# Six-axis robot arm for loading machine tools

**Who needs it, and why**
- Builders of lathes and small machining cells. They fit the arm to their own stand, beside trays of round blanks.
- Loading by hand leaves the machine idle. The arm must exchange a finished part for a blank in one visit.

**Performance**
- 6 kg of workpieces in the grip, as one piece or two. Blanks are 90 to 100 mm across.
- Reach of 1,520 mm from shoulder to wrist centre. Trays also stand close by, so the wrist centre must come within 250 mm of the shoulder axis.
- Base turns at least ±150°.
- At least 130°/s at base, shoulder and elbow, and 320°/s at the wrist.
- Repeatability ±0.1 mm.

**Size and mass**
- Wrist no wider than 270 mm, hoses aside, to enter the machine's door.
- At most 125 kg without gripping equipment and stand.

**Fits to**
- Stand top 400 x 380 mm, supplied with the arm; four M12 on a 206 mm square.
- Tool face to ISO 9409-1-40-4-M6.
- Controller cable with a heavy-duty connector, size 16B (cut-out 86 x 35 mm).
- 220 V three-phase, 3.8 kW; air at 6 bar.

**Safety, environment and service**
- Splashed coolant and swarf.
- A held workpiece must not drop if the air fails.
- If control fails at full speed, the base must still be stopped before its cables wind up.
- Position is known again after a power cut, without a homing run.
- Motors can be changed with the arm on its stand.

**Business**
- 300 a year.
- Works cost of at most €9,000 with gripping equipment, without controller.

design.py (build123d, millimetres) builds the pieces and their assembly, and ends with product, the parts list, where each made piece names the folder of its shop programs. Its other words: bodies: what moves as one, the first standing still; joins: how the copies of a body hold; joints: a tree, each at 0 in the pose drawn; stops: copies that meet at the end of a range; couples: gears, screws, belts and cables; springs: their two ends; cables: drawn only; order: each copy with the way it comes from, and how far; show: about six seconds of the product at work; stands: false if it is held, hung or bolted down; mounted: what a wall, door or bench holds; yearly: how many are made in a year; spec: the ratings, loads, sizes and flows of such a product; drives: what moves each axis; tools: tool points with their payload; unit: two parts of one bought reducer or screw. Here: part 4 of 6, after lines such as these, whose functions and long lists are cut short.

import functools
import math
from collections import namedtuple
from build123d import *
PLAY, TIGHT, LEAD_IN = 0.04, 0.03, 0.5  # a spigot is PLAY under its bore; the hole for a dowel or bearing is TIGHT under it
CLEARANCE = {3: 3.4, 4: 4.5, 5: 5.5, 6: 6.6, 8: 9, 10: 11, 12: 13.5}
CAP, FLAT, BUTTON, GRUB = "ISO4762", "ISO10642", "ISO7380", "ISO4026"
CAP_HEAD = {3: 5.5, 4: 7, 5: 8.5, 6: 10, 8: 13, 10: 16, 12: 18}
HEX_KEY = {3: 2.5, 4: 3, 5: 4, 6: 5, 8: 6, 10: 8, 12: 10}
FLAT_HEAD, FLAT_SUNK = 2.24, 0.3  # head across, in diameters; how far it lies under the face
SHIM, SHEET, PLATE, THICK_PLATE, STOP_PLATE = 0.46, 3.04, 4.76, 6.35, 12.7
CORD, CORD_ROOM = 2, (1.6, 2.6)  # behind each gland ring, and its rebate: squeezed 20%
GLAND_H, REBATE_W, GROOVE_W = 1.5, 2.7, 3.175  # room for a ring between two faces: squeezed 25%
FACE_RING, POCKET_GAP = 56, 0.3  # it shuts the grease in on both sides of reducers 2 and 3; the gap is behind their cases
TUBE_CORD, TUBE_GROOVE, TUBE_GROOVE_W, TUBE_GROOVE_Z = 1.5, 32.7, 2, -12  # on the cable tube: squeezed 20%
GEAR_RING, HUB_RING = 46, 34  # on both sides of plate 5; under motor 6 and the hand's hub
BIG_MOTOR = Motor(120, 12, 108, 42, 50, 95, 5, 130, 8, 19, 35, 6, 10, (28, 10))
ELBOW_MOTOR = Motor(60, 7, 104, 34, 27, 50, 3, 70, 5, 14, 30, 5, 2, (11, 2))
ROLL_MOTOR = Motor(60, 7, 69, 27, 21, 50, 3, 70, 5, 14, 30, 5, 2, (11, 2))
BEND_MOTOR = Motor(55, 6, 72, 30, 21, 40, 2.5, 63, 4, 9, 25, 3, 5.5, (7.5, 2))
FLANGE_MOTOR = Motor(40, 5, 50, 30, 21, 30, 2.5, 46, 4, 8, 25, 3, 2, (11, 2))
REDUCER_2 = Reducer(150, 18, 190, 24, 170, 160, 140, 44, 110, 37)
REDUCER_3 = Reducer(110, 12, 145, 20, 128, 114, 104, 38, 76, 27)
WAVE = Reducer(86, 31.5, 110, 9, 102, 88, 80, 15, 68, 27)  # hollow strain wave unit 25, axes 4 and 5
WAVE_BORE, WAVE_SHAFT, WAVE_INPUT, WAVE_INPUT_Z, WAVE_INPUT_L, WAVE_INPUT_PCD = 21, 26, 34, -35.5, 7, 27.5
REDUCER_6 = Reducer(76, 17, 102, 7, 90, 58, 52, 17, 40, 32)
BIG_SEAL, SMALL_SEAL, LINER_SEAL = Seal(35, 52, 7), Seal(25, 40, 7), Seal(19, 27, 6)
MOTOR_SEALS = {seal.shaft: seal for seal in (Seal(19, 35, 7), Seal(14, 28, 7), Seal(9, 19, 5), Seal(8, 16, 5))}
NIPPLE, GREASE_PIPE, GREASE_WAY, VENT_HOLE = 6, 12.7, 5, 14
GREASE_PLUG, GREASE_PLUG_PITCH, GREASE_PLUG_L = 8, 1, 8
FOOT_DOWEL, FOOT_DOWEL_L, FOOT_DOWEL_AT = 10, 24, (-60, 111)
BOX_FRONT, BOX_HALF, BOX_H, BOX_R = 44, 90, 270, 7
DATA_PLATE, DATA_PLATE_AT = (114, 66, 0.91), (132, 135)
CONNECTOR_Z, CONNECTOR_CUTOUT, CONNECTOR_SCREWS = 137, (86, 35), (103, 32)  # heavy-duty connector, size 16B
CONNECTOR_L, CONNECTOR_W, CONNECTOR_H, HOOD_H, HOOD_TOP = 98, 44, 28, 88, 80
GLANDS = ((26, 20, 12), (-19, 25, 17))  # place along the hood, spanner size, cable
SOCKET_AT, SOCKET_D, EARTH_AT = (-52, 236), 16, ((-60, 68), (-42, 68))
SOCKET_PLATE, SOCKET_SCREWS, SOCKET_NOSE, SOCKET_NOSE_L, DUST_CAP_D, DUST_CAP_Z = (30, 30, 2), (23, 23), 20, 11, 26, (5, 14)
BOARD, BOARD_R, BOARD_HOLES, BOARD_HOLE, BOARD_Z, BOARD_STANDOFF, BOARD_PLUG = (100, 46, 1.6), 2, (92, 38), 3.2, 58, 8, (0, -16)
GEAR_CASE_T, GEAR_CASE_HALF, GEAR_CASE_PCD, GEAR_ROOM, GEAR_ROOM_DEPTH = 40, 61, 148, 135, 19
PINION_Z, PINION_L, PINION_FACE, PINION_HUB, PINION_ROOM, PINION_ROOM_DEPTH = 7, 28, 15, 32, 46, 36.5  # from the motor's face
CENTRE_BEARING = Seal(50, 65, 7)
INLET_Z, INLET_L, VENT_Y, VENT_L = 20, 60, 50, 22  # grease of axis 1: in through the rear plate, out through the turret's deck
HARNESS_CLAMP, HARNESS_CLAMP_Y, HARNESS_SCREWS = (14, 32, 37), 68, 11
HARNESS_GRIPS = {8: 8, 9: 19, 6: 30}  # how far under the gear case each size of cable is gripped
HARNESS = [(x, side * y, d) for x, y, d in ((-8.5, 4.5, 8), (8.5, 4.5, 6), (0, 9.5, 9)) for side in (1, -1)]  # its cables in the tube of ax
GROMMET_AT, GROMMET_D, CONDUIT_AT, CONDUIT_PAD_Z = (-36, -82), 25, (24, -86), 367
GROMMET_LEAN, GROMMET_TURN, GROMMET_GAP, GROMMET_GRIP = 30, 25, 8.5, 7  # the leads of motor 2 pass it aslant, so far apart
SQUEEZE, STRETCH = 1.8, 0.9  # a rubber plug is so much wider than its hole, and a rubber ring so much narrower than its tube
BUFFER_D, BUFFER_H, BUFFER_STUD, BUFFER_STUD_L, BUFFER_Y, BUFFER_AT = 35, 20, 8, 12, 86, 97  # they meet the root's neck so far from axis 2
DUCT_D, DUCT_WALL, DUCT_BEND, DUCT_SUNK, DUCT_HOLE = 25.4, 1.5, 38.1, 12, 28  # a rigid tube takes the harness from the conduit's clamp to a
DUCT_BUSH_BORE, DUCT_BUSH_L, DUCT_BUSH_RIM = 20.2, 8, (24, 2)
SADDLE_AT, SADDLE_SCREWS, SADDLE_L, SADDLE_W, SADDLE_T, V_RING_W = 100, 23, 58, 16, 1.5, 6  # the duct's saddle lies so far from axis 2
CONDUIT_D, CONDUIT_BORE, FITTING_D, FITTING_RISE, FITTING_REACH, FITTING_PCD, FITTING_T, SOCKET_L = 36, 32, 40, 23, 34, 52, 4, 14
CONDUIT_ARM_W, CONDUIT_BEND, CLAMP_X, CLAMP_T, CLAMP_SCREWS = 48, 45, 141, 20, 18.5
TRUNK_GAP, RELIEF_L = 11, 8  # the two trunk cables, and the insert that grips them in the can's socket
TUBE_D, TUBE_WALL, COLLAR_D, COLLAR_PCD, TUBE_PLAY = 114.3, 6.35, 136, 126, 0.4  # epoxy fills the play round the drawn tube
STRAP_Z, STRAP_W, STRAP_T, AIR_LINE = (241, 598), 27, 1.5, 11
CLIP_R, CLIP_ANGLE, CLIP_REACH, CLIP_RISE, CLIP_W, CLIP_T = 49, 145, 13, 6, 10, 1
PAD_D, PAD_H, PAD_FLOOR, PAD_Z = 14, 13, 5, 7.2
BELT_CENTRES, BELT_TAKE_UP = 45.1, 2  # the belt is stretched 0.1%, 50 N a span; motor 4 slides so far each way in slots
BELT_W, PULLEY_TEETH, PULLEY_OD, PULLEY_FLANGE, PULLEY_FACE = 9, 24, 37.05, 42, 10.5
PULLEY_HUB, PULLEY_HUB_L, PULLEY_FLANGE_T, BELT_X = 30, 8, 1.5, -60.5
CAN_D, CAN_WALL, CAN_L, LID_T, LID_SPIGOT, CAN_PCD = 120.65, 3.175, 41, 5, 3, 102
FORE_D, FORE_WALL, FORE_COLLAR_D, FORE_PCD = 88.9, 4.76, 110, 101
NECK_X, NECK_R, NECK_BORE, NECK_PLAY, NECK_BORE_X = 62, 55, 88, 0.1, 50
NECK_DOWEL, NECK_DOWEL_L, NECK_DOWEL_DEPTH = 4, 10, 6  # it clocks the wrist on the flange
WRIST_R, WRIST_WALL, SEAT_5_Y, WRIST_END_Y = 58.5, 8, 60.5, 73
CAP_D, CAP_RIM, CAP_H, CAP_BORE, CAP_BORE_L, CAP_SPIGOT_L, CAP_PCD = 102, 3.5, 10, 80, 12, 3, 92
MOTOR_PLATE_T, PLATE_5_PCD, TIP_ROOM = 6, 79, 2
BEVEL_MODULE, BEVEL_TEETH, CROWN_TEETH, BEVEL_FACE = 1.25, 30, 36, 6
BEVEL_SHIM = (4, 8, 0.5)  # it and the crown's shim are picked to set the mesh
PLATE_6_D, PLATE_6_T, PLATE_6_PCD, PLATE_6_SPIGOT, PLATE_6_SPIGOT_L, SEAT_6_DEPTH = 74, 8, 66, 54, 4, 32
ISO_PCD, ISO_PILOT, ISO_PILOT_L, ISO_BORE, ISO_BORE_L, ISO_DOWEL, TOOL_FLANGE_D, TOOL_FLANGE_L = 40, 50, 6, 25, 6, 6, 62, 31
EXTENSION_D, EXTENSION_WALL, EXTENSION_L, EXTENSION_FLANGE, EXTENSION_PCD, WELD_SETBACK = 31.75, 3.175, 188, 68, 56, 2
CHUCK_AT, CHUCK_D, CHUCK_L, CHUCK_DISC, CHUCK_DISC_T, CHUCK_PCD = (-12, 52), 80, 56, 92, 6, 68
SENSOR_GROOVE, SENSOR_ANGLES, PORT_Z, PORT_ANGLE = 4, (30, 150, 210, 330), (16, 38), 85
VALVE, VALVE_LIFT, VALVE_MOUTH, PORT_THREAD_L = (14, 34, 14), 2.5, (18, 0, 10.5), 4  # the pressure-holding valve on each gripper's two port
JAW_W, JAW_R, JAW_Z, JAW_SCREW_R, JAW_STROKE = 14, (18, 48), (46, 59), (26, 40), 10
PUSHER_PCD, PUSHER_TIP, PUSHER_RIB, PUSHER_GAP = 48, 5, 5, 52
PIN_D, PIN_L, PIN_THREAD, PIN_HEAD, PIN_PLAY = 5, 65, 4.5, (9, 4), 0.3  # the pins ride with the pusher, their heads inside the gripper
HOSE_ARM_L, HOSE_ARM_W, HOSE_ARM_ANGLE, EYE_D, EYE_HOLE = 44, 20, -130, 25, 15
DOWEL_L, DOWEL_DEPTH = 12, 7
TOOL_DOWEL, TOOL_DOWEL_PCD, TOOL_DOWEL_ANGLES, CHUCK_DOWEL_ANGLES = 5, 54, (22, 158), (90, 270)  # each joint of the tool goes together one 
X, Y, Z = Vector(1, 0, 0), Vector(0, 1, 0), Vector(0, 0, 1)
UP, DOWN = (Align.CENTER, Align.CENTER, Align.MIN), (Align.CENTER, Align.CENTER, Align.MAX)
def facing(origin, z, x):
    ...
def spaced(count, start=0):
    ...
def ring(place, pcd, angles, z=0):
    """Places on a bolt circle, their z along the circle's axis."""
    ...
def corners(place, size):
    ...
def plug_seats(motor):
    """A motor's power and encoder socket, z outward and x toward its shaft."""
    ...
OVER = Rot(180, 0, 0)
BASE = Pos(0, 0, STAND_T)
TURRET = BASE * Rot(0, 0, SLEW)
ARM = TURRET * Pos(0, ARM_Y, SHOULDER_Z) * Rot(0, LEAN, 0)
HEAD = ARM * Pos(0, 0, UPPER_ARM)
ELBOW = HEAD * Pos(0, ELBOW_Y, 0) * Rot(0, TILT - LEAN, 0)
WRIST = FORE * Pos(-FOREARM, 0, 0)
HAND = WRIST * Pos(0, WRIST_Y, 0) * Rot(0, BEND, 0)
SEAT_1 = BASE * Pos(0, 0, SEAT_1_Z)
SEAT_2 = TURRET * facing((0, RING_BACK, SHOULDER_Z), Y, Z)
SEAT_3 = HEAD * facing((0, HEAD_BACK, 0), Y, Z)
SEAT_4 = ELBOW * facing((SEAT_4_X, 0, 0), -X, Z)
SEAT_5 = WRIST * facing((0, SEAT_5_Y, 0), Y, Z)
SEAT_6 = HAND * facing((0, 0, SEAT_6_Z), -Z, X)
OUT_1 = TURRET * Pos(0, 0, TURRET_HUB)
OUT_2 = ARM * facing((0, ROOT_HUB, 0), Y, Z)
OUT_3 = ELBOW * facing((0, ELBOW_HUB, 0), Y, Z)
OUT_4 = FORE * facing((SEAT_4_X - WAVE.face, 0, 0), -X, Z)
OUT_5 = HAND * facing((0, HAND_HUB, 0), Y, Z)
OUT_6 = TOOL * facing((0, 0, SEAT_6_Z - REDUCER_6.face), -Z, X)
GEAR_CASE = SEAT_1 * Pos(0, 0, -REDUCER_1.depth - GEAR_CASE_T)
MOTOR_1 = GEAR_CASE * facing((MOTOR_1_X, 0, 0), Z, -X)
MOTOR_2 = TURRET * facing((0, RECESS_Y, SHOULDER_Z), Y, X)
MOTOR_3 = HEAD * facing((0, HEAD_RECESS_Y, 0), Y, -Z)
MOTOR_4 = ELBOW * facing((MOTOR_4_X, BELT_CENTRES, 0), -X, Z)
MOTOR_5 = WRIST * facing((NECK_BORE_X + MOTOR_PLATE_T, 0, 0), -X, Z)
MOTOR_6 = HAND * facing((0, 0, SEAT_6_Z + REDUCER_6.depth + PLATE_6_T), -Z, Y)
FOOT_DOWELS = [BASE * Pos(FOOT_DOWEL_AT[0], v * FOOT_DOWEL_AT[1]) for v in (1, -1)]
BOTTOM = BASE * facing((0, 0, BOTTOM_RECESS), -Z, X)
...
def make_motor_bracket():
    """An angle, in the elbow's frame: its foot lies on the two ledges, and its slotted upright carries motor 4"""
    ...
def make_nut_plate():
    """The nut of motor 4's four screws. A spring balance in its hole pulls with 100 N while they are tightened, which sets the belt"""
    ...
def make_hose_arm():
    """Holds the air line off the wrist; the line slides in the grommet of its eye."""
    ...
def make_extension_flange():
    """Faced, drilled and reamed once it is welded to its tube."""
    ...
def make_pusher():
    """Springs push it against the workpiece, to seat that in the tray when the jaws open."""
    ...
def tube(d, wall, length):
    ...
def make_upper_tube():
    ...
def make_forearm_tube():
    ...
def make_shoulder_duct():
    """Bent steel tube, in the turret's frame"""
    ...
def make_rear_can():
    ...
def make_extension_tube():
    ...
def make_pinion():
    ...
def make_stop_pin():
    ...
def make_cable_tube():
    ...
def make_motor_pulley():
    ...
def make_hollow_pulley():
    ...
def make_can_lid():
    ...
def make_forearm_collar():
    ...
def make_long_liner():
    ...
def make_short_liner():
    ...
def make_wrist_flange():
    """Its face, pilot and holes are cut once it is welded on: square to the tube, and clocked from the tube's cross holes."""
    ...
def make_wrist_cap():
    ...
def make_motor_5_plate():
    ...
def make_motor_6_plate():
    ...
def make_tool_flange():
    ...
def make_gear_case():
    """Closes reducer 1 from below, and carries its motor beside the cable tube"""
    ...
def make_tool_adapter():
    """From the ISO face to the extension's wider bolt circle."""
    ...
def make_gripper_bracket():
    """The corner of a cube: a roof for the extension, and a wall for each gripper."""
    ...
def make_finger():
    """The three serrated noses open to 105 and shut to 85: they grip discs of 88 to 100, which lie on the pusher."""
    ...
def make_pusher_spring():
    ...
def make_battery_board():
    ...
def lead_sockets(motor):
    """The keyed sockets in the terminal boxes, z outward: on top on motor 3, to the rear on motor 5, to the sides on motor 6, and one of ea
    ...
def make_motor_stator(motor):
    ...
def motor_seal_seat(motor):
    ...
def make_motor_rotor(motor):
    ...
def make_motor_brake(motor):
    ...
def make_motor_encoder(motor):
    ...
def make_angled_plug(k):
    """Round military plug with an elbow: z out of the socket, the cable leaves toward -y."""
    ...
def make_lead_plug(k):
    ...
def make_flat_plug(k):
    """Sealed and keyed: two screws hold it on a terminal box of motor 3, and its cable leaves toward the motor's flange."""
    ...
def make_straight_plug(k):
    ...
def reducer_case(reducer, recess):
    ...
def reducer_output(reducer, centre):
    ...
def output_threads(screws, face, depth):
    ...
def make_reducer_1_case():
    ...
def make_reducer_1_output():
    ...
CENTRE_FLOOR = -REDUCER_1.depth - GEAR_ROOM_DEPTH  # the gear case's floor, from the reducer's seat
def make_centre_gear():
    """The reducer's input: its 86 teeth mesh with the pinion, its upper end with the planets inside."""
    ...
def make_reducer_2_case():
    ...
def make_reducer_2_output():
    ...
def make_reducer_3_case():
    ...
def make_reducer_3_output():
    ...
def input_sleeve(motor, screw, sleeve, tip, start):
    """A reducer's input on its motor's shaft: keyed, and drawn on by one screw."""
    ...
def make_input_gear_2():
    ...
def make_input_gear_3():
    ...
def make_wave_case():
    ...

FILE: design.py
def make_wave_output():
    with BuildPart() as output:
        reducer_output(WAVE, WAVE.bore)
        output_threads("Collar screw", OUT_4, 10)
    return output.part


def make_wave_shaft():
    with BuildPart() as shaft:
        turned((WAVE_BORE / 2, WAVE_INPUT_Z), (WAVE_INPUT / 2, WAVE_INPUT_Z), (WAVE_INPUT / 2, WAVE_INPUT_Z + WAVE_INPUT_L), (WAVE_SHAFT / 2, WAVE_INPUT_Z + WAVE_INPUT_L), (WAVE_SHAFT / 2, WAVE.face + 1), (WAVE_BORE / 2, WAVE.face + 1))
        output_threads("Crown screw", SEAT_5, 5.5)
    return shaft.part


def make_reducer_6_case():
    with BuildPart() as case:
        reducer_case(REDUCER_6, 9)
        sealed_bore(Pos(0, 0, -REDUCER_6.depth) * OVER, PLATE_6_SPIGOT, PLATE_6_SPIGOT_L + 0.5)
        clearance("Reducer 6 screw", SEAT_6)
        tapped("Plate 6 screw", SEAT_6)
    return case.part


def make_reducer_6_output():
    with BuildPart() as output:
        reducer_output(REDUCER_6, 0)
        holes([Pos(0, 0, -REDUCER_6.face)], 8, 0, above=7)  # blind: the output shuts the grease in
        output_threads("Tool flange screw", OUT_6, 9)
    return output.part


def make_wave_generator():
    with BuildPart() as generator:
        input_sleeve(FLANGE_MOTOR, "Generator screw", REDUCER_6.bore - 2, 16, PLATE_6_T + PLATE_6_SPIGOT_L + 1)
    return generator.part


def bevel_teeth(teeth, mate):
    """Spiral bevel teeth on their root cone; the apex is the origin, and the gear lies toward +z. They are drawn straight"""
    cone, far = math.atan2(teeth, mate), BEVEL_MODULE * math.hypot(teeth, mate) / 2
    near = 1 - BEVEL_FACE / far

    def spot(height, scale):
        return scale * (far * math.sin(cone) + height * math.cos(cone)), scale * (far * math.cos(cone) - height * math.sin(cone))

    def outline(scale):
        flank = [(h * BEVEL_MODULE, w * BEVEL_MODULE) for h, w in ((-1.4, 0.95), (0, 0.7), (0.9, 0.3))]
        return Wire.make_polygon([(spot(h, scale)[0], side * w * scale, spot(h, scale)[1]) for side in (1, -1) for h, w in flank[::side]])

    tooth = Solid.make_loft([outline(near), outline(1)])
    roots = [spot(-1.25 * BEVEL_MODULE, scale) for scale in (near - 0.01, 1.01)]
    return [Rot(0, 0, a) * tooth for a in spaced(teeth)], roots


CROWN_BACK = SEAT_5_Y + WAVE_INPUT_Z - SHIM


def make_crown_gear():
    teeth, (inner, outer) = bevel_teeth(CROWN_TEETH, BEVEL_TEETH)
    web = CROWN_BACK + SHIM - SCREWS["Crown screw"].grip
    with BuildPart() as crown:
        turned((WAVE_BORE / 2, web), (inner[0] - 0.2, web), (inner[0] - 0.2, inner[1]), inner, outer, (outer[0], CROWN_BACK + 3.5), (WAVE_INPUT / 2 + 0.02, CROWN_BACK + 3.5), (WAVE_INPUT / 2 + 0.02, CROWN_BACK), (WAVE_BORE / 2, CROWN_BACK))
        add(teeth)
        clearance("Crown screw", WRIST * ALONG_Y)
    return crown.part


BEVEL_APEX = NECK_BORE_X + MOTOR_PLATE_T  # from the face of motor 5


def make_bevel_pinion():
    teeth, (inner, outer) = bevel_teeth(BEVEL_TEETH, CROWN_TEETH)
    over = Pos(0, 0, BEVEL_APEX) * OVER
    seat = BEVEL_APEX - BEND_MOTOR.shaft_l - SCREWS["Bevel screw"].grip
    with BuildPart() as pinion:
        input_sleeve(BEND_MOTOR, "Bevel screw", 18, 18, BEND_MOTOR.pilot_h + 3)
        turned((CLEARANCE[3] / 2, seat), (5, seat), (5, inner[1]), inner, outer, (outer[0], outer[1] + 3), (CLEARANCE[3] / 2, outer[1] + 3), at=over)
        add([over * tooth for tooth in teeth])
        holes([Pos(0, 0, BEND_MOTOR.shaft_l + BEVEL_SHIM[2])], BEND_MOTOR.shaft + 0.02, 1)
    return pinion.part


def make_bevel_shim():
    with BuildPart() as shim:
        tube(BEVEL_SHIM[1], (BEVEL_SHIM[1] - BEVEL_SHIM[0]) / 2, BEVEL_SHIM[2])
    return shim.part


def make_belt():
    """HTD 5M, 42 teeth, round two equal pulleys; its teeth are left out"""
    with BuildPart() as belt:
        with BuildSketch():
            SlotCenterToCenter(BELT_CENTRES, PULLEY_OD + 3.5)
            SlotCenterToCenter(BELT_CENTRES, PULLEY_OD, mode=Mode.SUBTRACT)
        extrude(amount=BELT_W / 2, both=True)
    return belt.part


# ---- Bought: bearings, seals and fasteners
def make_lip_seal(seal):
    r, h, w = seal.shaft / 2, (seal.outside - seal.shaft) / 2, seal.width
    with BuildPart() as lip:
        turned(*[(r + a * h, b * w) for a, b in ((0.93, 0), (1, 0.1), (1, 0.9), (0.93, 1), (0.74, 1), (0.74, 0.28))], *[(r + a * w, b * w) for a, b in ((0.3, 0.28), (0.36, 0.88), (0.23, 0.95), (0, 0.72), (0.22, 0))])
    return lip.part


def make_motor_seal(motor):
    return make_lip_seal(MOTOR_SEALS[motor.shaft])


def make_bearing_ring(inner):
    middle = (CENTRE_BEARING.shaft + CENTRE_BEARING.outside) / 2
    with BuildPart() as race:
        if inner:
            tube(middle - 2.3, (middle - 2.3 - CENTRE_BEARING.shaft) / 2, CENTRE_BEARING.width)
        else:  # with its balls and shields
            tube(CENTRE_BEARING.outside, (CENTRE_BEARING.outside - middle - 2.3) / 2, CENTRE_BEARING.width)
            turned((middle / 2 - 1.1, 0.4), (middle / 2 + 1.5, 0.4), (middle / 2 + 1.5, CENTRE_BEARING.width - 0.4), (middle / 2 - 1.1, CENTRE_BEARING.width - 0.4))
    return race.part


def make_o_ring(inside, cord=CORD):
    """Drawn round, though it is squeezed"""
    with BuildPart() as seal:
        Torus((inside + cord) / 2, cord / 2)
    return seal.part


@functools.cache
def make_screw(standard, d, length):
    r, head = d / 2, CAP_HEAD[d] / 2
    top = {CAP: [(r, 0), (head, 0), (head, 0.9 * d), (0.9 * head, d), (0, d)], FLAT: [(r, r - FLAT_HEAD * r), (FLAT_HEAD * r, 0), (0, 0)],
           BUTTON: [(r, 0), (0.95 * d, 0), (0.95 * d, 0.08 * d), (0.75 * d, 0.33 * d), (0.39 * d, 0.55 * d), (0, 0.55 * d)], GRUB: [(r, 0), (0, 0)]}[standard]
    with BuildPart() as screw:
        turned((0, -length), (r - 0.4, -length), (r, 0.4 - length), *top)
        with BuildSketch(Plane.XY.offset(top[-1][1])):
            RegularPolygon({CAP: HEX_KEY[d], GRUB: r}.get(standard, 0.62 * d) / 2, 6, major_radius=False)
        extrude(amount=-0.5 * d, mode=Mode.SUBTRACT)
    return screw.part


def make_dowel(d, length):
    with BuildPart() as dowel:
        Cylinder(d / 2, length, align=UP)
        chamfer(dowel.edges().filter_by(GeomType.CIRCLE), 0.6)
    return dowel.part


def hexagon(flats, z0, z1):
    with BuildSketch(Plane.XY.offset(z0)) as section:
        RegularPolygon(flats / 2, 6, major_radius=False)
    extrude(section.sketch, z1 - z0)


def make_earth_nut():
    with BuildPart() as nut:
        hexagon(8, 0, 4.7)
        holes([Pos(0, 0, 4.7)], 5, 4.7)
    return nut.part


def make_lock_nut():
    with BuildPart() as nut:
        hexagon(7, 0, 3.2)
        turned((0, 3.2), (3.3, 3.2), (3.3, 4.5), (2.8, 5), (0, 5))
        holes([Pos(0, 0, 5)], 4, 5)
    return nut.part


def make_standoff():
    with BuildPart() as standoff:
        hexagon(5.5, 0, BOARD_STANDOFF)
        Cylinder(1.5, 3, align=DOWN)
        holes([Pos(0, 0, BOARD_STANDOFF)], 3, 6)
    return standoff.part


def make_stop_pad():
    with BuildPart() as pad:
        turned((CLEARANCE[5] / 2, 0), (PAD_D / 2, 0), (PAD_D / 2, PAD_H, 1.5), (4.6, PAD_H), (4.6, PAD_FLOOR), (CLEARANCE[5] / 2, PAD_FLOOR))
    return pad.part


def make_buffer():
    with BuildPart() as buffer:
        turned((0, -BUFFER_STUD_L), (BUFFER_STUD / 2, -BUFFER_STUD_L), (BUFFER_STUD / 2, 0), (BUFFER_D / 2, 0), (BUFFER_D / 2, BUFFER_H, 2), (0, BUFFER_H))
    return buffer.part


def make_grease_fitting(length):
    """A nipple or a relief valve on an extension."""
    with BuildPart() as fitting:
        turned((0, -6), (NIPPLE / 2, -6), (NIPPLE / 2, 0), (GREASE_PIPE / 2, 0), (GREASE_PIPE / 2, length, 1), *[(r, length + z) for r, z in ((3, 0), (3, 3), (2.3, 6.5), (3.25, 8), (2.2, 10.5), (0, 10.5))])
        hexagon(7, length, length + 3)
    return fitting.part


def make_grease_plug():
    with BuildPart() as plug:
        Cylinder(GREASE_PLUG / 2, GREASE_PLUG_L, align=DOWN)
        with BuildSketch():
            RegularPolygon(2, 6, major_radius=False)
        extrude(amount=-4, mode=Mode.SUBTRACT)
    return plug.part


def make_harness_clamp():
    """Split block for three cables; from here to the turret they hang free for half a metre, and take the twist of axis 1"""
    with BuildPart() as clamp:
        with BuildSketch(Plane.YZ):
            Rectangle(*HARNESS_CLAMP[1:], align=(Align.CENTER, Align.MAX))
            for d, drop in HARNESS_GRIPS.items():
                with Locations((0, -drop)):
                    Circle(d / 2, mode=Mode.SUBTRACT)
        extrude(amount=HARNESS_CLAMP[0] / 2, both=True)
        clearance("Harness clamp screw", HARNESS_CLAMPS[0], only=slice(2))
    return clamp.part


def make_cable_clip():
    """A P-clip round the trunk cable beside motor 3."""
    r = HARNESS[4][2] / 2
    with BuildPart() as clip:
        with BuildSketch(Plane.XZ):
            with Locations((-CLIP_W / 2, 0)):
                Rectangle(CLIP_REACH + CLIP_W / 2, 2 * CLIP_T, align=Align.MIN)
            with Locations((CLIP_REACH, CLIP_RISE)):
                Circle(r + CLIP_T)
                Circle(r, mode=Mode.SUBTRACT)
        extrude(amount=CLIP_W / 2, both=True)
        clearance("Clip screw", CLIP)
    return clip.part


def make_earth_tag():
    with BuildPart() as tag:
        with BuildSketch():
            Circle(5)
            Rectangle(4, 16, align=(Align.CENTER, Align.MAX))
            Circle(2.65, mode=Mode.SUBTRACT)
        extrude(amount=1)
    return tag.part


# ---- Bought: connectors, conduit and straps
def make_connector_housing():
    """On the rear plate, x upward; its insert reaches through the cut-out."""
    with BuildPart() as housing:
        with BuildSketch():
            RectangleRounded(CONNECTOR_SCREWS[0] + 10, CONNECTOR_W, 4)
        extrude(amount=4)
        with BuildSketch():
            RectangleRounded(CONNECTOR_L - 4, CONNECTOR_W, 5)
        extrude(amount=CONNECTOR_H)
        Box(CONNECTOR_CUTOUT[0] - 8, CONNECTOR_CUTOUT[1] - 2, 14, align=DOWN)
        clearance("Connector screw", CONNECTOR)
    return housing.part


def make_connector_seal():
    with BuildPart() as seal:
        with BuildSketch(Plane.XY.offset(CONNECTOR_H)):
            RectangleRounded(CONNECTOR_L - 6, CONNECTOR_W - 1, 5)
        extrude(amount=4)
    return seal.part


HOOD_Z = CONNECTOR_H + 4


def make_connector_hood():
    with BuildPart() as hood:
        with BuildSketch(Plane.XZ):
            Polygon(*[(u * x, HOOD_Z + z) for u in (1, -1) for x, z in ((CONNECTOR_L / 2, 0), (CONNECTOR_L / 2, HOOD_H / 2), (HOOD_TOP / 2, HOOD_H))[::u]], align=None)
        extrude(amount=CONNECTOR_W / 2, both=True)
        fillet([e for e in hood.edges() if e.center().Z > HOOD_Z + 1 and abs(e.center().Y) > 1], 4)
        for side in (1, -1):  # sunk panels
            with BuildSketch(Plane.XZ.offset(side * CONNECTOR_W / 2)):
                Polygon(*[(u * x, HOOD_Z + z) for u in (1, -1) for x, z in ((10, 38), (41, 46), (34, HOOD_H - 7))[::u]], align=None)
                for u in (1, -1):  # and a field under each latch, with a rib between them
                    Polygon(*[(u * x, HOOD_Z + z) for x, z in ((16, -1), (CONNECTOR_L / 2 + 1, -1), (CONNECTOR_L / 2 + 1, 42), (16, 35))[::u]], align=None)
            extrude(amount=1, both=True, mode=Mode.SUBTRACT)
    return hood.part


LATCH_AT = (CONNECTOR_L / 2 - 14, HOOD_Z + 2)


def make_latch():
    """A claw on each side, bridged across the connector's end."""
    with BuildPart() as latch:
        with BuildSketch(Plane.XZ.offset(CONNECTOR_W / 2)):
            with Locations((LATCH_AT[0] - 8, LATCH_AT[1])):
                Circle(19)
                Circle(7, mode=Mode.SUBTRACT)
                Rectangle(40, 40, align=(Align.MAX, Align.CENTER), mode=Mode.SUBTRACT)
                with Locations((0, 13), (0, -13)):
                    Circle(6)
            with Locations((CONNECTOR_L / 2 - 1, LATCH_AT[1])):
                Rectangle(10, 14)
        extrude(amount=3)
        mirror(about=Plane.XZ)
        with Locations((CONNECTOR_L / 2, 0, LATCH_AT[1])):
            Box(4, CONNECTOR_W, 14, align=(Align.MIN, Align.CENTER, Align.CENTER))
    return latch.part


def make_latch_grip():
    with BuildPart() as grip:
        with BuildSketch(Plane.XZ):
            Polygon(*[(CONNECTOR_L / 2 + 4 + x, LATCH_AT[1] + z) for x, z in ((0, -8), (9, -6), (9, 4), (22, 6), (22, 10), (0, 10))], align=None)
        extrude(amount=CONNECTOR_W / 2 - 2, both=True)
    return grip.part


def make_gland(flats, cable):
    with BuildPart() as gland:
        hexagon(flats, 0, 5)
        hexagon(flats, 7, 19)
        turned((0, 0), (0.47 * flats, 0), (0.47 * flats, 27, 4), (0, 27))
        holes([Pos(0, 0, 27)], cable + 0.5, 27)
    return gland.part


def make_io_socket():
    """Round socket for the user's signals, on a square flange."""
    with BuildPart() as socket:
        with BuildSketch():
            RectangleRounded(*SOCKET_PLATE[:2], 3)
        extrude(amount=SOCKET_PLATE[2])
        Cylinder(SOCKET_NOSE / 2, SOCKET_NOSE_L, align=UP)
        Cylinder(SOCKET_D / 2, 10, align=DOWN)
        holes(seats("Socket screw", SIGNAL_SOCKET), CLEARANCE[3], SOCKET_PLATE[2])
    return socket.part


def make_dust_cap():
    (low, high), r = DUST_CAP_Z, DUST_CAP_D / 2
    with BuildPart() as cap:
        turned((SOCKET_NOSE / 2, low), (r, low), (r, high, 2), (2.5, high), (2.5, high + 5), (0, high + 5), (0, SOCKET_NOSE_L), (SOCKET_NOSE / 2, SOCKET_NOSE_L))
    return cap.part


def make_wrist_plugs():
    """Keyed multi-way plug and socket, where the trunk cables meet the leads of motors 4 to 6"""
    with BuildPart() as block:
        with BuildSketch():
            RectangleRounded(50, 16, 3)
        extrude(amount=3)
        Box(34, 16, 20, align=UP)
        Box(31, 13, 34, align=UP)
        holes([Pos(u * 21, 0, 3) for u in (1, -1)], CLEARANCE[3], 3)
    return block.part


def elbow_pipe(d, mode):
    with BuildSketch() as section:
        Circle(d / 2)
    revolve(section.sketch.face(), Axis((FITTING_RISE, 0, 0), Y), 90, mode=mode)


def fitting_flange():
    with BuildSketch() as flange:
        Circle(FITTING_D / 2 + 2)
        with PolarLocations(FITTING_PCD / 2 - 4, 2, 135, 180):
            SlotCenterToCenter(8, 9)
        with PolarLocations(FITTING_PCD / 2, 2, 135, 180):
            Circle(CLEARANCE[4] / 2, mode=Mode.SUBTRACT)
        Circle(CONDUIT_BORE / 2, mode=Mode.SUBTRACT)
    extrude(flange.sketch, FITTING_T)


def make_conduit_socket():
    with BuildPart() as fitting:
        fitting_flange()
        tube(FITTING_D + 1, (FITTING_D + 1 - CONDUIT_BORE) / 2, SOCKET_L)
    return fitting.part


def make_cable_relief():
    with BuildPart() as insert:
        with BuildSketch():
            Circle(CONDUIT_BORE / 2)
            with GridLocations(0, TRUNK_GAP, 1, 2):
                Circle(HARNESS[4][2] / 2, mode=Mode.SUBTRACT)
        extrude(amount=RELIEF_L)
    return insert.part


def make_conduit_elbow():
    """The bend is turned on its flange to suit the conduit; it is drawn in one piece"""
    mouth = facing((FITTING_REACH, 0, FITTING_RISE), X, Y)
    with BuildPart() as fitting:
        fitting_flange()
        elbow_pipe(FITTING_D, Mode.ADD)
        with Locations(mouth):
            Cylinder(FITTING_D / 2 + 0.5, FITTING_REACH - FITTING_RISE, align=DOWN)
        elbow_pipe(CONDUIT_BORE, Mode.SUBTRACT)
        holes([mouth], CONDUIT_BORE, FITTING_REACH - FITTING_RISE)
    return fitting.part


def make_fixed_conduit():
    """The corrugated length from the turret's fitting through the clamp."""
    pitch, start, r = 5, CLAMP_X - CONDUIT_BEND, CONDUIT_D / 2
    with BuildLine() as path:
        FilletPolyline((FITTING_REACH, 0, FITTING_RISE), (CLAMP_X, 0, FITTING_RISE), (CLAMP_X, CONDUIT_BEND + CLAMP_T, FITTING_RISE), radius=CONDUIT_BEND)
    ribs = [facing((x, 0, FITTING_RISE), X, Y) for x in range(FITTING_REACH, start - 2, pitch)]
    ribs += [Pos(start, CONDUIT_BEND, FITTING_RISE) * Rot(0, 0, a) * facing((0, -CONDUIT_BEND, 0), X, Y) for a in range(2, 86, 7)]
    ribs += [facing((CLAMP_X, y, FITTING_RISE), Y, Z) for y in range(CONDUIT_BEND + 1, CONDUIT_BEND + CLAMP_T, pitch)]
    with BuildPart() as conduit:
        with BuildSketch(Plane(ribs[0])):
            Circle(r - 2)
            Circle(r - 3, mode=Mode.SUBTRACT)
        sweep(path=path.line)
        with BuildSketch(*[Plane(rib) for rib in ribs]):
            Circle(r)
            Circle(r - 2.5, mode=Mode.SUBTRACT)
        extrude(amount=pitch / 2)
    return conduit.part


def make_conduit_clamp():
    with BuildPart() as clamp:
        with BuildSketch(Plane.YZ):
            RectangleRounded(CONDUIT_ARM_W, FITTING_RISE + CONDUIT_D / 2 + 4, 3, align=(Align.CENTER, Align.MIN))
            with Locations((0, FITTING_RISE)):
                Circle(CONDUIT_D / 2, mode=Mode.SUBTRACT)
        extrude(amount=CLAMP_T / 2, both=True)
        output_threads("Clamp screw", CLAMP, 12.5)
    return clamp.part


def make_duct_sleeve():
    """On the duct's end, inside the conduit: the clamp squeezes both on it"""
    with BuildPart() as sleeve:
        tube(CONDUIT_D - 6, (CONDUIT_D - 6 - DUCT_D + STRETCH) / 2, CLAMP_T)
    return sleeve.part


def make_duct_bush():
    """In each end of the duct: it keeps the cables off the cut edge"""
    inside, seat = DUCT_BUSH_BORE / 2, DUCT_D / 2 - DUCT_WALL + PLAY / 2
    with BuildPart() as bush:
        turned((inside, -DUCT_BUSH_L), (seat - 0.4, -DUCT_BUSH_L), (seat, 1 - DUCT_BUSH_L), (seat, 0), (DUCT_BUSH_RIM[0] / 2, 0), (DUCT_BUSH_RIM[0] / 2, DUCT_BUSH_RIM[1]), (inside, DUCT_BUSH_RIM[1], 1.5))
    return bush.part


def make_saddle():
    """Two screws draw it over the duct"""
    with BuildPart() as saddle:
        with BuildSketch(Plane.XZ):
            Rectangle(SADDLE_L, SADDLE_T, align=(Align.CENTER, Align.MIN))
            for r, mode in ((DUCT_D / 2 + SADDLE_T, Mode.ADD), (DUCT_D / 2, Mode.SUBTRACT)):
                Rectangle(2 * r, DUCT_D / 2, align=(Align.CENTER, Align.MIN), mode=mode)
                with Locations((0, DUCT_D / 2 - PLAY)):
                    Circle(r, mode=mode)
            Rectangle(SADDLE_L, DUCT_D, align=(Align.CENTER, Align.MAX), mode=Mode.SUBTRACT)
        extrude(amount=SADDLE_W / 2, both=True)
        clearance("Saddle screw", SADDLE)
    return saddle.part


def make_v_ring():
    """It sits on the duct, and its lip is pressed on the root's cover"""
    with BuildPart() as seal:
        turned(*[(DUCT_D / 2 + r, z) for r, z in ((-STRETCH / 2, 1.5), (3.5, -0.5), (4.5, -0.5), (4.5, 0.5), (1.6, 2), (4, 2.6), (4, V_RING_W), (-STRETCH / 2, V_RING_W))])
    return seal.part


GROMMET_WAY = Pos(0, 0, -3) * Rot(0, 0, GROMMET_TURN) * Rot(GROMMET_LEAN, 0, 0)

def make_grommet():
    """A sealing plug, tight on the two leads of motor 2; its holes are drawn as the leads pull them"""
    r = (GROMMET_D + SQUEEZE) / 2
    with BuildPart() as grommet:
        turned((0, -8), (r - 1.5, -8), (r, -6), (r, 0), (GROMMET_D / 2 + 4, 0), (GROMMET_D / 2 + 4, 3, 2), (0, 3))
        holes([GROMMET_WAY * Pos(u * GROMMET_GAP / 2, 0) for u in (1, -1)], HARNESS[0][2], 2 * GROMMET_GRIP, above=2 * GROMMET_GRIP)
    return grommet.part


def make_hose_grommet():
    inside, seat, lip = AIR_LINE / 2 + 0.5, EYE_HOLE / 2, EYE_HOLE / 2 + 1.5
    with BuildPart() as grommet:
        turned((inside, -1.5), (lip, -1.5, 1), (lip, 0), (seat, 0), (seat, PLATE), (lip, PLATE), (lip, PLATE + 1.5, 1), (inside, PLATE + 1.5))
    return grommet.part


AIR_LINE_X = (TUBE_D + AIR_LINE) / 2 + 0.3


def make_strap():
    """Drawn tight round the upper tube and the air line."""
    r, small = TUBE_D / 2, AIR_LINE / 2 + 0.3
    slope = math.acos((r - small) / AIR_LINE_X)
    with BuildPart() as strap:
        for more, mode in ((STRAP_T, Mode.ADD), (0, Mode.SUBTRACT)):
            big, little = [[(x + (radius + more) * math.cos(slope), v * (radius + more) * math.sin(slope)) for v in (1, -1)] for x, radius in ((0, r), (AIR_LINE_X, small))]
            with BuildSketch():
                with BuildLine():
                    ThreePointArc(big[0], (-r - more, 0), big[1])
                    ThreePointArc(little[0], (AIR_LINE_X + small + more, 0), little[1])
                    Line(big[0], little[0])
                    Line(big[1], little[1])
                make_face()
            extrude(amount=STRAP_W / 2, both=True, mode=mode)
    return strap.part


# ---- Bought: grippers and air fittings
def make_chuck():
    with BuildPart() as chuck:
        turned((0, 0), (CHUCK_D / 2 - 1, 0), (CHUCK_D / 2, 1), (CHUCK_D / 2, CHUCK_L - CHUCK_DISC_T), (CHUCK_DISC / 2, CHUCK_L - CHUCK_DISC_T), (CHUCK_DISC / 2, CHUCK_L), (0, CHUCK_L))
        with PolarLocations(0, 3):  # T-slots for the jaws
            for width, z0, z1 in ((JAW_W, JAW_Z[0], CHUCK_L), (JAW_W + 5, JAW_Z[0], JAW_Z[0] + 4)):
                with Locations((JAW_R[0] - JAW_STROKE, 0, z0 - 0.05)):
                    Box(CHUCK_DISC / 2, width + 0.1, z1 - z0 + 0.1, align=(Align.MIN, Align.CENTER, Align.MIN), mode=Mode.SUBTRACT)
        with Locations(*ring(Location(), CHUCK_D, SENSOR_ANGLES)):  # grooves for the jaws' position switches
            Box(2 * SENSOR_GROOVE, SENSOR_GROOVE, JAW_Z[0], align=UP, mode=Mode.SUBTRACT)
        clearance("Chuck screw", CHUCKS[0], sunk=7, only=slice(3))
        guides = ring(Location(), PUSHER_PCD, spaced(3, 60))
        holes(guides, PIN_D + PIN_PLAY, 0, above=CHUCK_L)
        holes(guides, PIN_HEAD[0] + 0.5, 0, above=CHUCK_L + PUSHER_GAP - PIN_L)
        holes(CHUCK_PORTS, 5, 7)
        holes(CHUCK_PORTS, 11, 0, above=3)
        holes(CHUCK_DOWELS, TOOL_DOWEL - TIGHT, 0, above=DOWEL_DEPTH)
    return chuck.part


def make_jaw():
    with BuildPart() as jaw:
        for width, top in ((JAW_W, JAW_Z[1]), (JAW_W + 5, JAW_Z[0] + 4)):
            with Locations((JAW_R[0], 0, JAW_Z[0])):
                Box(JAW_R[1] - JAW_R[0], width, top - JAW_Z[0], align=(Align.MIN, Align.CENTER, Align.MIN))
        holes(seats("Finger screw", JAWS[0], grip=True)[:2], 5, 9)
    return jaw.part


def make_guide_pin():
    with BuildPart() as pin:
        head, top = PIN_HEAD[0] / 2, PIN_L + PIN_HEAD[1]
        turned((0, -PIN_THREAD), (1.6, -PIN_THREAD), (2, 0.4 - PIN_THREAD), (2, 0), (PIN_D / 2, 0), (PIN_D / 2, PIN_L), (head, PIN_L), (head, top, 0.5), (0, top))
        with BuildSketch(Plane.XY.offset(top)):
            RegularPolygon(1.25, 6, major_radius=False)
        extrude(amount=-2.5, mode=Mode.SUBTRACT)
    return pin.part


def make_holding_valve():
    """Two check valves, each opened by the pressure in the other's line: if a tube or the supply fails, the air stays in the gripper."""
    ports = [Pos(0, v * (PORT_Z[1] - PORT_Z[0]) / 2) for v in (1, -1)]
    with BuildPart() as valve:
        with BuildSketch(Plane.XY.offset(VALVE_LIFT)):
            RectangleRounded(*VALVE[:2], 3)
        extrude(amount=VALVE[2])
        for port in ports:
            mouth = port * facing(VALVE_MOUTH, X, Y)
            turned((0, 0), (5, 0), (5, VALVE_LIFT), (0, VALVE_LIFT), at=port)
            turned((0, 0), (4, 0), (4, -2), (3, -2), (3, -3), (4.6, -3), (4.6, -VALVE_MOUTH[0]), (0, -VALVE_MOUTH[0]), at=mouth)
            holes([mouth], 4.1, 12)
        holes(ports, 5.2, 0, above=VALVE_LIFT + VALVE[2])
    return valve.part


def make_hollow_screw():
    with BuildPart() as screw:
        hexagon(8, VALVE_LIFT + VALVE[2], VALVE_LIFT + VALVE[2] + 3.5)
        turned((1, -PORT_THREAD_L), (2.5, -PORT_THREAD_L), (2.5, VALVE_LIFT + VALVE[2]), (0, VALVE_LIFT + VALVE[2]), (0, VALVE_MOUTH[2]), (1, VALVE_MOUTH[2]))
    return screw.part


# ---- Where the small bought parts sit
STANDOFFS = corners(BOARD_SEAT, BOARD_HOLES)
SEAL_1 = GEAR_CASE * Pos(0, 0, GEAR_CASE_T - GEAR_ROOM_DEPTH - CENTRE_BEARING.width - 1 - BIG_SEAL.width)
BEARING_1 = SEAT_1 * Pos(0, 0, CENTRE_FLOOR - CENTRE_BEARING.width)
SEAL_2, SEAL_3 = MOTOR_2 * Pos(0, 0, TURRET_FLOOR - BIG_SEAL.width), MOTOR_3 * Pos(0, 0, HEAD_FLOOR - SMALL_SEAL.width)
DATA_SEAT = BASE * facing((DATA_PLATE_AT[0], -BOX_HALF, DATA_PLATE_AT[1]), -Y, X)
GLAND_SEATS = [CONNECTOR * Pos(x, 0, HOOD_Z + HOOD_H) for x, flats, cable in GLANDS]
LATCHES = [CONNECTOR, CONNECTOR * Rot(0, 0, 180)]
GROMMET = TURRET * Pos(*GROMMET_AT, CONDUIT_PAD_Z)
BELT = ELBOW * facing((BELT_X, BELT_CENTRES / 2, 0), X, Y)
WRIST_PLUGS = LID * Pos(0, -33, -LID_SPIGOT) * OVER
EXTENSION_FLANGES = [EXTENSION, BRACKET]
DOWEL = ISO_FACE * Pos(ISO_PCD / 2, 0, DOWEL_DEPTH - DOWEL_L)
PUSHERS = [chuck * Pos(0, 0, CHUCK_L + PUSHER_GAP) for chuck in CHUCKS]
FACE_RINGS = [SEAT_2 * Pos(0, 0, -REDUCER_2.depth) * OVER, OUT_2, SEAT_3 * Pos(0, 0, -REDUCER_3.depth) * OVER, OUT_3]
IN_GLAND = Pos(0, 0, GLAND_H / 2)
RELIEF = FITTINGS[2] * Pos(0, 0, SOCKET_L - RELIEF_L)
LEAD_PLUGS = [place * socket for place, motor in ((MOTOR_5, BEND_MOTOR), (MOTOR_6, FLANGE_MOTOR), (MOTOR_4, ROLL_MOTOR)) for socket in lead_sockets(motor)]
GREASE_PLUGS = [*(SEAT_2 * p for p in PORTS_2), *(SEAT_3 * p for p in PORTS_3), *PORTS_5]
TOOL_DOWELS = ADAPTER_DOWELS + ROOF_DOWELS + [place * OVER for place in WALL_DOWELS]


def screws(name):
    pattern = SCREWS[name]
    return [place * make_screw(pattern.standard, pattern.d, pattern.length) for place in pattern.places]


if __name__ == "__main__":
    upper_ring, wrist_cap, extension_flange, finger, pusher, spring = make_upper_ring(), make_wrist_cap(), make_extension_flange(), make_finger(), make_pusher(), make_pusher_spring()
    wave_case, wave_output, wave_shaft, fitting, chuck, jaw, guide_pin = make_wave_case(), make_wave_output(), make_wave_shaft(), make_conduit_elbow(), make_chuck(), make_jaw(), make_guide_pin()
    assembly = Compound(children=[
        Location() * make_stand_pad(),  # Stand pad-1
        *[place * Pos(0, 0, -FOOT_DOWEL_L / 2) * make_dowel(FOOT_DOWEL, FOOT_DOWEL_L) for place in FOOT_DOWELS],  # Foot dowel
        BASE * make_base(),  # Base-1
        BOTTOM * make_bottom_cover(),  # Bottom cover-1
        REAR * make_rear_plate(),  # Rear plate-1
        DATA_SEAT * make_data_plate(),  # Data plate-1
        BOARD_SEAT * Pos(0, 0, BOARD_STANDOFF) * make_battery_board(),  # Battery board-1
        *[place * make_standoff() for place in STANDOFFS],  # Standoff
        CONNECTOR * make_connector_housing(),  # Connector housing-1
        CONNECTOR * make_connector_seal(),  # Connector seal-1
        CONNECTOR * make_connector_hood(),  # Connector hood-1
        *[place * make_latch() for place in LATCHES],  # Latch
        *[place * make_latch_grip() for place in LATCHES],  # Latch grip
        GLAND_SEATS[0] * make_gland(*GLANDS[0][1:]),  # Signal gland-1
        GLAND_SEATS[1] * make_gland(*GLANDS[1][1:]),  # Power gland-1
        SIGNAL_SOCKET * make_io_socket(),  # Signal socket-1
        SIGNAL_SOCKET * make_dust_cap(),  # Dust cap-1
        *[place * make_earth_tag() for place in EARTH_TAGS],  # Earth tag
        EARTH_TAGS[2] * Pos(0, 0, 1) * make_earth_nut(),  # Earth nut-1
        VALVE_SEAT * make_valve_bracket(),  # Valve bracket-1
        STOP_PIN * make_stop_pin(),  # Stop pin-1
        INLET * make_grease_fitting(INLET_L),  # Grease nipple-1
        VENT * make_grease_fitting(VENT_L),  # Grease vent-1
        *[place * make_grease_plug() for place in GREASE_PLUGS],  # Grease plug
        *[place * make_hose_grommet() for place in (EYE, INLET_EYE)],  # Hose grommet
        *[place * IN_GLAND * make_o_ring(FACE_RING) for place in FACE_RINGS],  # Reducer O-ring
        # Axis 1
        SEAT_1 * make_reducer_1_case(),  # Reducer 1 case-1
        OUT_1 * make_reducer_1_output(),  # Reducer 1 output-1
        SEAT_1 * make_centre_gear(),  # Centre gear-1
        GEAR_CASE * make_gear_case(),  # Gear case-1
        GEAR_CASE * Pos(0, 0, GEAR_CASE_T) * OVER * IN_GLAND * make_o_ring(GEAR_ROOM),  # Gear case O-ring-1
        MOTOR_1 * IN_GLAND * make_o_ring(BIG_MOTOR.pilot),  # Motor O-ring-1
        BEARING_1 * make_bearing_ring(True),  # Bearing inner ring-1
        BEARING_1 * make_bearing_ring(False),  # Bearing outer ring-1
        *[place * make_lip_seal(BIG_SEAL) for place in (SEAL_1, SEAL_2)],  # Large seal
        *[place * make_motor_stator(BIG_MOTOR) for place in (MOTOR_1, MOTOR_2)],  # Main motor stator
        *[place * motor_seal_seat(BIG_MOTOR) * make_motor_seal(BIG_MOTOR) for place in (MOTOR_1, MOTOR_2)],  # Main motor seal
        *[place * make_motor_rotor(BIG_MOTOR) for place in (MOTOR_1, MOTOR_2)],  # Main motor rotor
        *[place * make_motor_brake(BIG_MOTOR) for place in (MOTOR_1, MOTOR_2)],  # Main motor brake
        *[place * make_motor_encoder(BIG_MOTOR) for place in (MOTOR_1, MOTOR_2)],  # Main motor encoder
        MOTOR_1 * plug_seats(BIG_MOTOR)[0] * make_straight_plug(0),  # Straight plug-1
        MOTOR_1 * plug_seats(BIG_MOTOR)[1] * make_straight_plug(1),  # Straight encoder plug-1
        MOTOR_1 * Pos(0, 0, PINION_Z) * make_pinion(),  # Pinion-1
        *[place * make_harness_clamp() for place in HARNESS_CLAMPS],  # Harness clamp
        OUT_1 * make_cable_tube(),  # Cable tube-1
        OUT_1 * Pos(0, 0, TUBE_GROOVE_Z) * make_o_ring(TUBE_GROOVE - 0.3, TUBE_CORD),  # Tube O-ring-1
        # Turret and axis 2
        TURRET * make_turret(),  # Turret-1
        GROMMET * make_grommet(),  # Grommet-1
        CONDUIT_ARM * make_conduit_arm(),  # Conduit arm-1
        *[place * fitting for place in FITTINGS[:2]],  # Conduit elbow
        FITTINGS[0] * make_fixed_conduit(),  # Fixed conduit-1
        LOOP_ARM * make_loop_arm(),  # Loop arm-1
        CLAMP * make_conduit_clamp(),  # Conduit clamp-1
        TURRET * make_shoulder_duct(),  # Shoulder duct-1
        DUCT_MOUTH * make_duct_sleeve(),  # Duct sleeve-1
        *[place * make_duct_bush() for place in DUCT_ENDS],  # Duct bush
        SADDLE * make_saddle(),  # Saddle-1
        V_RING * make_v_ring(),  # V-ring-1
        *[place * make_buffer() for place in BUFFERS],  # Buffer
        SEAT_2 * make_reducer_2_case(),  # Reducer 2 case-1
        OUT_2 * make_reducer_2_output(),  # Reducer 2 output-1
        MOTOR_2 * make_input_gear_2(),  # Input gear 2-1
        MOTOR_2 * plug_seats(BIG_MOTOR)[0] * make_angled_plug(0),  # Angled plug-1
        MOTOR_2 * plug_seats(BIG_MOTOR)[1] * make_angled_plug(1),  # Angled encoder plug-1
        # Upper arm and axis 3
        ARM * make_arm_root(),  # Arm root-1
        ROOT_COVER * make_root_cover(),  # Root cover-1
        UPPER_TUBE * make_upper_tube(),  # Upper tube-1
        *[place * Pos(0, 0, -CORD_ROOM[1] / 2) * make_o_ring(TUBE_D + CORD_ROOM[0] - CORD) for place in (ROOT_COLLAR, HEAD_COLLAR)],  # Upper O-ring
        *[place * upper_ring for place in (ROOT_COLLAR, HEAD_COLLAR)],  # Upper ring
        *[ARM * Pos(0, 0, z) * make_strap() for z in STRAP_Z],  # Strap
        HEAD * make_arm_head(),  # Arm head-1
        HEAD_SEAL * make_head_seal(),  # Head seal-1
        HEAD * make_head_bracket(),  # Head bracket-1
        CLIP * make_cable_clip(),  # Cable clip-1
        *[place * OVER * make_lock_nut() for place in seats("Head fitting screw", Location(), grip=True)],  # Lock nut
        SEAL_3 * make_lip_seal(SMALL_SEAL),  # Small seal-1
        SEAT_3 * make_reducer_3_case(),  # Reducer 3 case-1
        OUT_3 * make_reducer_3_output(),  # Reducer 3 output-1
        SEGMENT * make_stop_segment(),  # Stop segment-1
        *[place * make_stop_pad() for place in PADS],  # Stop pad
        MOTOR_3 * make_input_gear_3(),  # Input gear 3-1
        MOTOR_3 * make_motor_stator(ELBOW_MOTOR),  # Motor 3 stator-1
        MOTOR_3 * motor_seal_seat(ELBOW_MOTOR) * make_motor_seal(ELBOW_MOTOR),  # Motor 3 seal-1
        MOTOR_3 * make_motor_rotor(ELBOW_MOTOR),  # Motor 3 rotor-1
        MOTOR_3 * make_motor_brake(ELBOW_MOTOR),  # Motor 3 brake-1
        MOTOR_3 * make_motor_encoder(ELBOW_MOTOR),  # Motor 3 encoder-1
        FLAT_PLUGS[0] * make_flat_plug(0),  # Flat plug-1
        FLAT_PLUGS[1] * make_flat_plug(1),  # Flat encoder plug-1
        # Elbow and axis 4
        ELBOW * make_elbow_housing(),  # Elbow housing-1
        ELBOW_COVER * make_elbow_cover(),  # Elbow cover-1
        *[place * make_grease_plug() for place in ACCESS_HOLES],  # Access plug
        CAN * make_rear_can(),  # Rear can-1
        LID * make_can_lid(),  # Can lid-1
        FITTINGS[2] * make_conduit_socket(),  # Conduit socket-1
        RELIEF * make_cable_relief(),  # Cable relief-1
        WRIST_PLUGS * make_wrist_plugs(),  # Wrist plugs-1
        ELBOW * make_motor_bracket(),  # Motor bracket-1
        NUT_PLATE_SEAT * make_nut_plate(),  # Nut plate-1
        MOTOR_4 * make_motor_stator(ROLL_MOTOR),  # Motor 4 stator-1
        MOTOR_4 * motor_seal_seat(ROLL_MOTOR) * make_motor_seal(ROLL_MOTOR),  # Motor 4 seal-1
        MOTOR_4 * make_motor_rotor(ROLL_MOTOR),  # Motor 4 rotor-1
        MOTOR_4 * make_motor_brake(ROLL_MOTOR),  # Motor 4 brake-1
        MOTOR_4 * make_motor_encoder(ROLL_MOTOR),  # Motor 4 encoder-1
        MOTOR_PULLEY * make_motor_pulley(),  # Motor pulley-1
        HOLLOW_PULLEY * make_hollow_pulley(),  # Hollow pulley-1
        BELT * make_belt(),  # Belt-1
        *[place * wave_case for place in (SEAT_4, SEAT_5)],  # Wrist reducer case
        *[place * wave_output for place in (OUT_4, OUT_5)],  # Wrist reducer output
        *[place * wave_shaft for place in (SEAT_4, SEAT_5)],  # Wrist reducer shaft
        # Forearm and axis 5
        OUT_4 * make_forearm_collar(),  # Forearm collar-1
        OUT_4 * make_long_liner(),  # Long liner-1
        FORE_TUBE * make_forearm_tube(),  # Forearm tube-1
        FORE_COLLAR * Pos(0, 0, -CORD_ROOM[1] / 2) * make_o_ring(FORE_D + CORD_ROOM[0] - CORD),  # Forearm O-ring-1
        FORE_COLLAR * make_forearm_ring(),  # Forearm ring-1
        NECK * make_wrist_flange(),  # Wrist flange-1
        NECK_DOWEL_SEAT * Pos(0, 0, -NECK_DOWEL_DEPTH) * make_dowel(NECK_DOWEL, NECK_DOWEL_L),  # Neck dowel-1
        WRIST * make_wrist_housing(),  # Wrist housing-1
        *[place * wrist_cap for place in (WRIST_CAP, HAND_CAP)],  # Wrist cap
        *[place * OVER * IN_GLAND * make_o_ring(CAP_BORE) for place in (WRIST_CAP, HAND_CAP)],  # Cap O-ring
        PLATE_5 * make_motor_5_plate(),  # Motor 5 plate-1
        MOTOR_5 * make_motor_stator(BEND_MOTOR),  # Motor 5 stator-1
        MOTOR_5 * motor_seal_seat(BEND_MOTOR) * make_motor_seal(BEND_MOTOR),  # Motor 5 seal-1
        MOTOR_5 * make_motor_rotor(BEND_MOTOR),  # Motor 5 rotor-1
        MOTOR_5 * make_motor_brake(BEND_MOTOR),  # Motor 5 brake-1
        MOTOR_5 * make_motor_encoder(BEND_MOTOR),  # Motor 5 encoder-1
        MOTOR_5 * make_bevel_pinion(),  # Bevel pinion-1
        WRIST * ALONG_Y * make_crown_gear(),  # Crown gear-1
        MOTOR_5 * Pos(0, 0, BEND_MOTOR.shaft_l) * make_bevel_shim(),  # Bevel shim-1
        CROWN_SEAT * make_crown_shim(),  # Crown shim-1
        SEAL_5_SEAT * Pos(0, 0, -LINER_SEAL.width) * make_lip_seal(LINER_SEAL),  # Liner seal-1
        *[place * IN_GLAND * make_o_ring(GEAR_RING) for place in (PLATE_5 * OVER, MOTOR_5)],  # Gear room O-ring
        SEAT_5 * OVER * IN_GLAND * make_o_ring(WAVE.spigot),  # Reducer 5 O-ring-1
        *[place * make_lead_plug(0) for place in LEAD_PLUGS[0::2]],  # Lead plug
        *[place * make_lead_plug(1) for place in LEAD_PLUGS[1::2]],  # Encoder plug
        # Hand and axis 6
        HAND * make_hand_housing(),  # Hand housing-1
        OUT_5 * make_short_liner(),  # Short liner-1
        PLATE_6 * make_motor_6_plate(),  # Motor 6 plate-1
        *[place * IN_GLAND * make_o_ring(HUB_RING) for place in (OUT_5, MOTOR_6)],  # Hand O-ring
        PLATE_6 * OVER * IN_GLAND * make_o_ring(PLATE_6_SPIGOT),  # Reducer 6 O-ring-1
        MOTOR_6 * make_motor_stator(FLANGE_MOTOR),  # Motor 6 stator-1
        MOTOR_6 * motor_seal_seat(FLANGE_MOTOR) * make_motor_seal(FLANGE_MOTOR),  # Motor 6 seal-1
        MOTOR_6 * make_motor_rotor(FLANGE_MOTOR),  # Motor 6 rotor-1
        MOTOR_6 * make_motor_brake(FLANGE_MOTOR),  # Motor 6 brake-1
        MOTOR_6 * make_motor_encoder(FLANGE_MOTOR),  # Motor 6 encoder-1
        MOTOR_6 * make_wave_generator(),  # Wave generator-1
        SEAT_6 * make_reducer_6_case(),  # Reducer 6 case-1
        OUT_6 * make_reducer_6_output(),  # Reducer 6 output-1
        OUT_6 * make_tool_flange(),  # Tool flange-1
        # Gripper
        DOWEL * make_dowel(ISO_DOWEL, DOWEL_L),  # Dowel-1
        *[place * Pos(0, 0, -DOWEL_DEPTH) * make_dowel(TOOL_DOWEL, DOWEL_L) for place in TOOL_DOWELS],  # Tool dowel
        ISO_FACE * make_tool_adapter(),  # Tool adapter-1
        HOSE_ARM * make_hose_arm(),  # Hose arm-1
        *[place * extension_flange for place in EXTENSION_FLANGES],  # Extension flange

        EXTENSION * Pos(0, 0, WELD_SETBACK) * make_extension_tube(),  # Extension tube-1
        BRACKET * make_gripper_bracket(),  # Gripper bracket-1
        *[place * chuck for place in CHUCKS],  # Chuck
        *[place * jaw for place in JAWS],  # Jaw
        *[place * Pos(0, 0, JAW_Z[1]) * finger for place in JAWS],  # Finger
        *[place * Pos(0, 0, PUSHER_GAP) * OVER * guide_pin for place in PINS],  # Guide pin
        *[place * spring for place in PINS],  # Pusher spring
        *[place * pusher for place in PUSHERS],  # Pusher
        *[place * make_holding_valve() for place in VALVES],  # Holding valve
        *[place * make_hollow_screw() for place in PORTS],  # Hollow screw
        # Screws
        *screws("Anchor bolt"),  # Anchor bolt
        *screws("Bottom screw"),  # Bottom screw
        *screws("Rear screw"),  # Rear screw
        *screws("Connector screw"),  # Connector screw
        *screws("Socket screw"),  # Socket screw
        *screws("Earth screw"),  # Earth screw
        *screws("Bonding screw"),  # Bonding screw
        *screws("Valve bracket screw"),  # Valve bracket screw
        *screws("Board screw"),  # Board screw
        *screws("Reducer 1 screw"),  # Reducer 1 screw
        *screws("Gear case screw"),  # Gear case screw
        *screws("Motor 1 screw"),  # Motor 1 screw
        *screws("Pinion screw"),  # Pinion screw
        *screws("Cable tube screw"),  # Cable tube screw
        *screws("Harness clamp screw"),  # Harness clamp screw
        *screws("Turret screw"),  # Turret screw
        *screws("Turret front screw"),  # Turret front screw
        *screws("Post screw"),  # Post screw
        *screws("Loop arm screw"),  # Loop arm screw
        *screws("Conduit arm screw"),  # Conduit arm screw
        *screws("Turret fitting screw"),  # Turret fitting screw
        *screws("Clamp screw"),  # Clamp screw
        *screws("Saddle screw"),  # Saddle screw
        *screws("Reducer 2 screw"),  # Reducer 2 screw
        *screws("Reducer 2 small screw"),  # Reducer 2 small screw
        *screws("Motor 2 screw"),  # Motor 2 screw
        *screws("Input 2 screw"),  # Input 2 screw
        *screws("Root screw"),  # Root screw
        *screws("Root cover screw"),  # Root cover screw
        *screws("Root cross screw"),  # Root cross screw
        *screws("Root ring screw"),  # Root ring screw
        *screws("Head cross screw"),  # Head cross screw
        *screws("Head ring screw"),  # Head ring screw
        *screws("Blanking screw"),  # Blanking screw
        *screws("Reducer 3 screw"),  # Reducer 3 screw
        *screws("Segment screw"),  # Segment screw
        *screws("Pad screw"),  # Pad screw
        *screws("Clip screw"),  # Clip screw
        *screws("Motor 3 screw"),  # Motor 3 screw
        *screws("Flat plug screw"),  # Flat plug screw
        *screws("Input 3 screw"),  # Input 3 screw
        *screws("Head bracket screw"),  # Head bracket screw
        *screws("Head fitting screw"),  # Head fitting screw
        *screws("Elbow screw"),  # Elbow screw
        *screws("Elbow cover screw"),  # Elbow cover screw
        *screws("Reducer 4 screw"),  # Reducer 4 screw
        *screws("Hollow pulley screw"),  # Hollow pulley screw
        *screws("Motor 4 screw"),  # Motor 4 screw
        *screws("Motor pulley screw"),  # Motor pulley screw
        *screws("Motor bracket screw"),  # Motor bracket screw
        *screws("Can screw"),  # Can screw
        *screws("Lid fitting screw"),  # Lid fitting screw
        *screws("Wrist plug screw"),  # Wrist plug screw
        *screws("Collar screw"),  # Collar screw
        *screws("Forearm cross screw"),  # Forearm cross screw
        *screws("Forearm ring screw"),  # Forearm ring screw
        *screws("Neck screw"),  # Neck screw
        *screws("Plate 5 screw"),  # Plate 5 screw
        *screws("Motor 5 screw"),  # Motor 5 screw
        *screws("Bevel screw"),  # Bevel screw
        *screws("Crown screw"),  # Crown screw
        *screws("Reducer 5 screw"),  # Reducer 5 screw
        *screws("Wrist cap screw"),  # Wrist cap screw
        *screws("Hand screw"),  # Hand screw
        *screws("Hand cap screw"),  # Hand cap screw
        *screws("Motor 6 screw"),  # Motor 6 screw
        *screws("Generator screw"),  # Generator screw
        *screws("Plate 6 screw"),  # Plate 6 screw
        *screws("Reducer 6 screw"),  # Reducer 6 screw
        *screws("Tool flange screw"),  # Tool flange screw
        *screws("Adapter screw"),  # Adapter screw
        *screws("Extension screw"),  # Extension screw
        *screws("Hose arm screw"),  # Hose arm screw
        *screws("Bracket screw"),  # Bracket screw
        *screws("Chuck screw"),  # Chuck screw
        *screws("Finger screw"),  # Finger screw
    ])


def at(frame, x=0, y=0, z=0):
    return [round(v, 3) for v in (frame * Pos(x, y, z)).position]


def way(frame, x=0, y=0, z=0):
    """A direction of a frame; its z, if none is given."""
    along = Vector(x, y, z) if x or y or z else Z
    return [round(v, 6) for v in (frame * Pos(along.normalized())).position - frame.position]


COUNT = {name: len(pattern.places) for name, pattern in SCREWS.items()}
COUNT |= {"Foot dowel": 2, "Standoff": 4, "Latch": 2, "Latch grip": 2, "Earth tag": 3, "Upper O-ring": 2, "Upper ring": 2, "Strap": 2,
          "Extension flange": 2, "Chuck": 2, "Guide pin": 6, "Pusher spring": 6, "Holding valve": 2, "Hollow screw": 4, "Reducer O-ring": 4, "Cap O-ring": 2, "Lock nut": 2,
          "Harness clamp": 2, "Buffer": 2, "Stop pad": 2, "Gear room O-ring": 2, "Tool dowel": len(TOOL_DOWELS), "Access plug": len(ACCESS_HOLES), "Duct bush": len(DUCT_ENDS)}


def copies(*names):
    """All copies of the pieces named; a name that ends in a copy's number stands for that one."""
    return [copy for name in names for copy in ([name] if name.rpartition("-")[2].isdigit() else [f"{name}-{k + 1}" for k in range(COUNT.get(name, 1))])]


def motor_parts(name, copy=1, parts=("stator", "seal", "brake", "encoder")):
    return [f"{name} {part}-{copy}" for part in parts]


def put(names, frame=None, travel=0, sign=1):
    """A step of assembly: the pieces come along the z of a frame."""
    names = [names] if isinstance(names, str) else names
    step = {"put": names if names[0][0] == "@" else copies(*names)}
    return step | ({"from": way(frame, z=sign), "travel": travel} if frame else {})


def slip(names, frame, *moves):
    """A step with several straight moves in a frame, from the pieces' place outward."""
    return put(names) | {"path": [[round(v, 3) for v in (frame * Pos(move)).position - frame.position] for move in moves]}
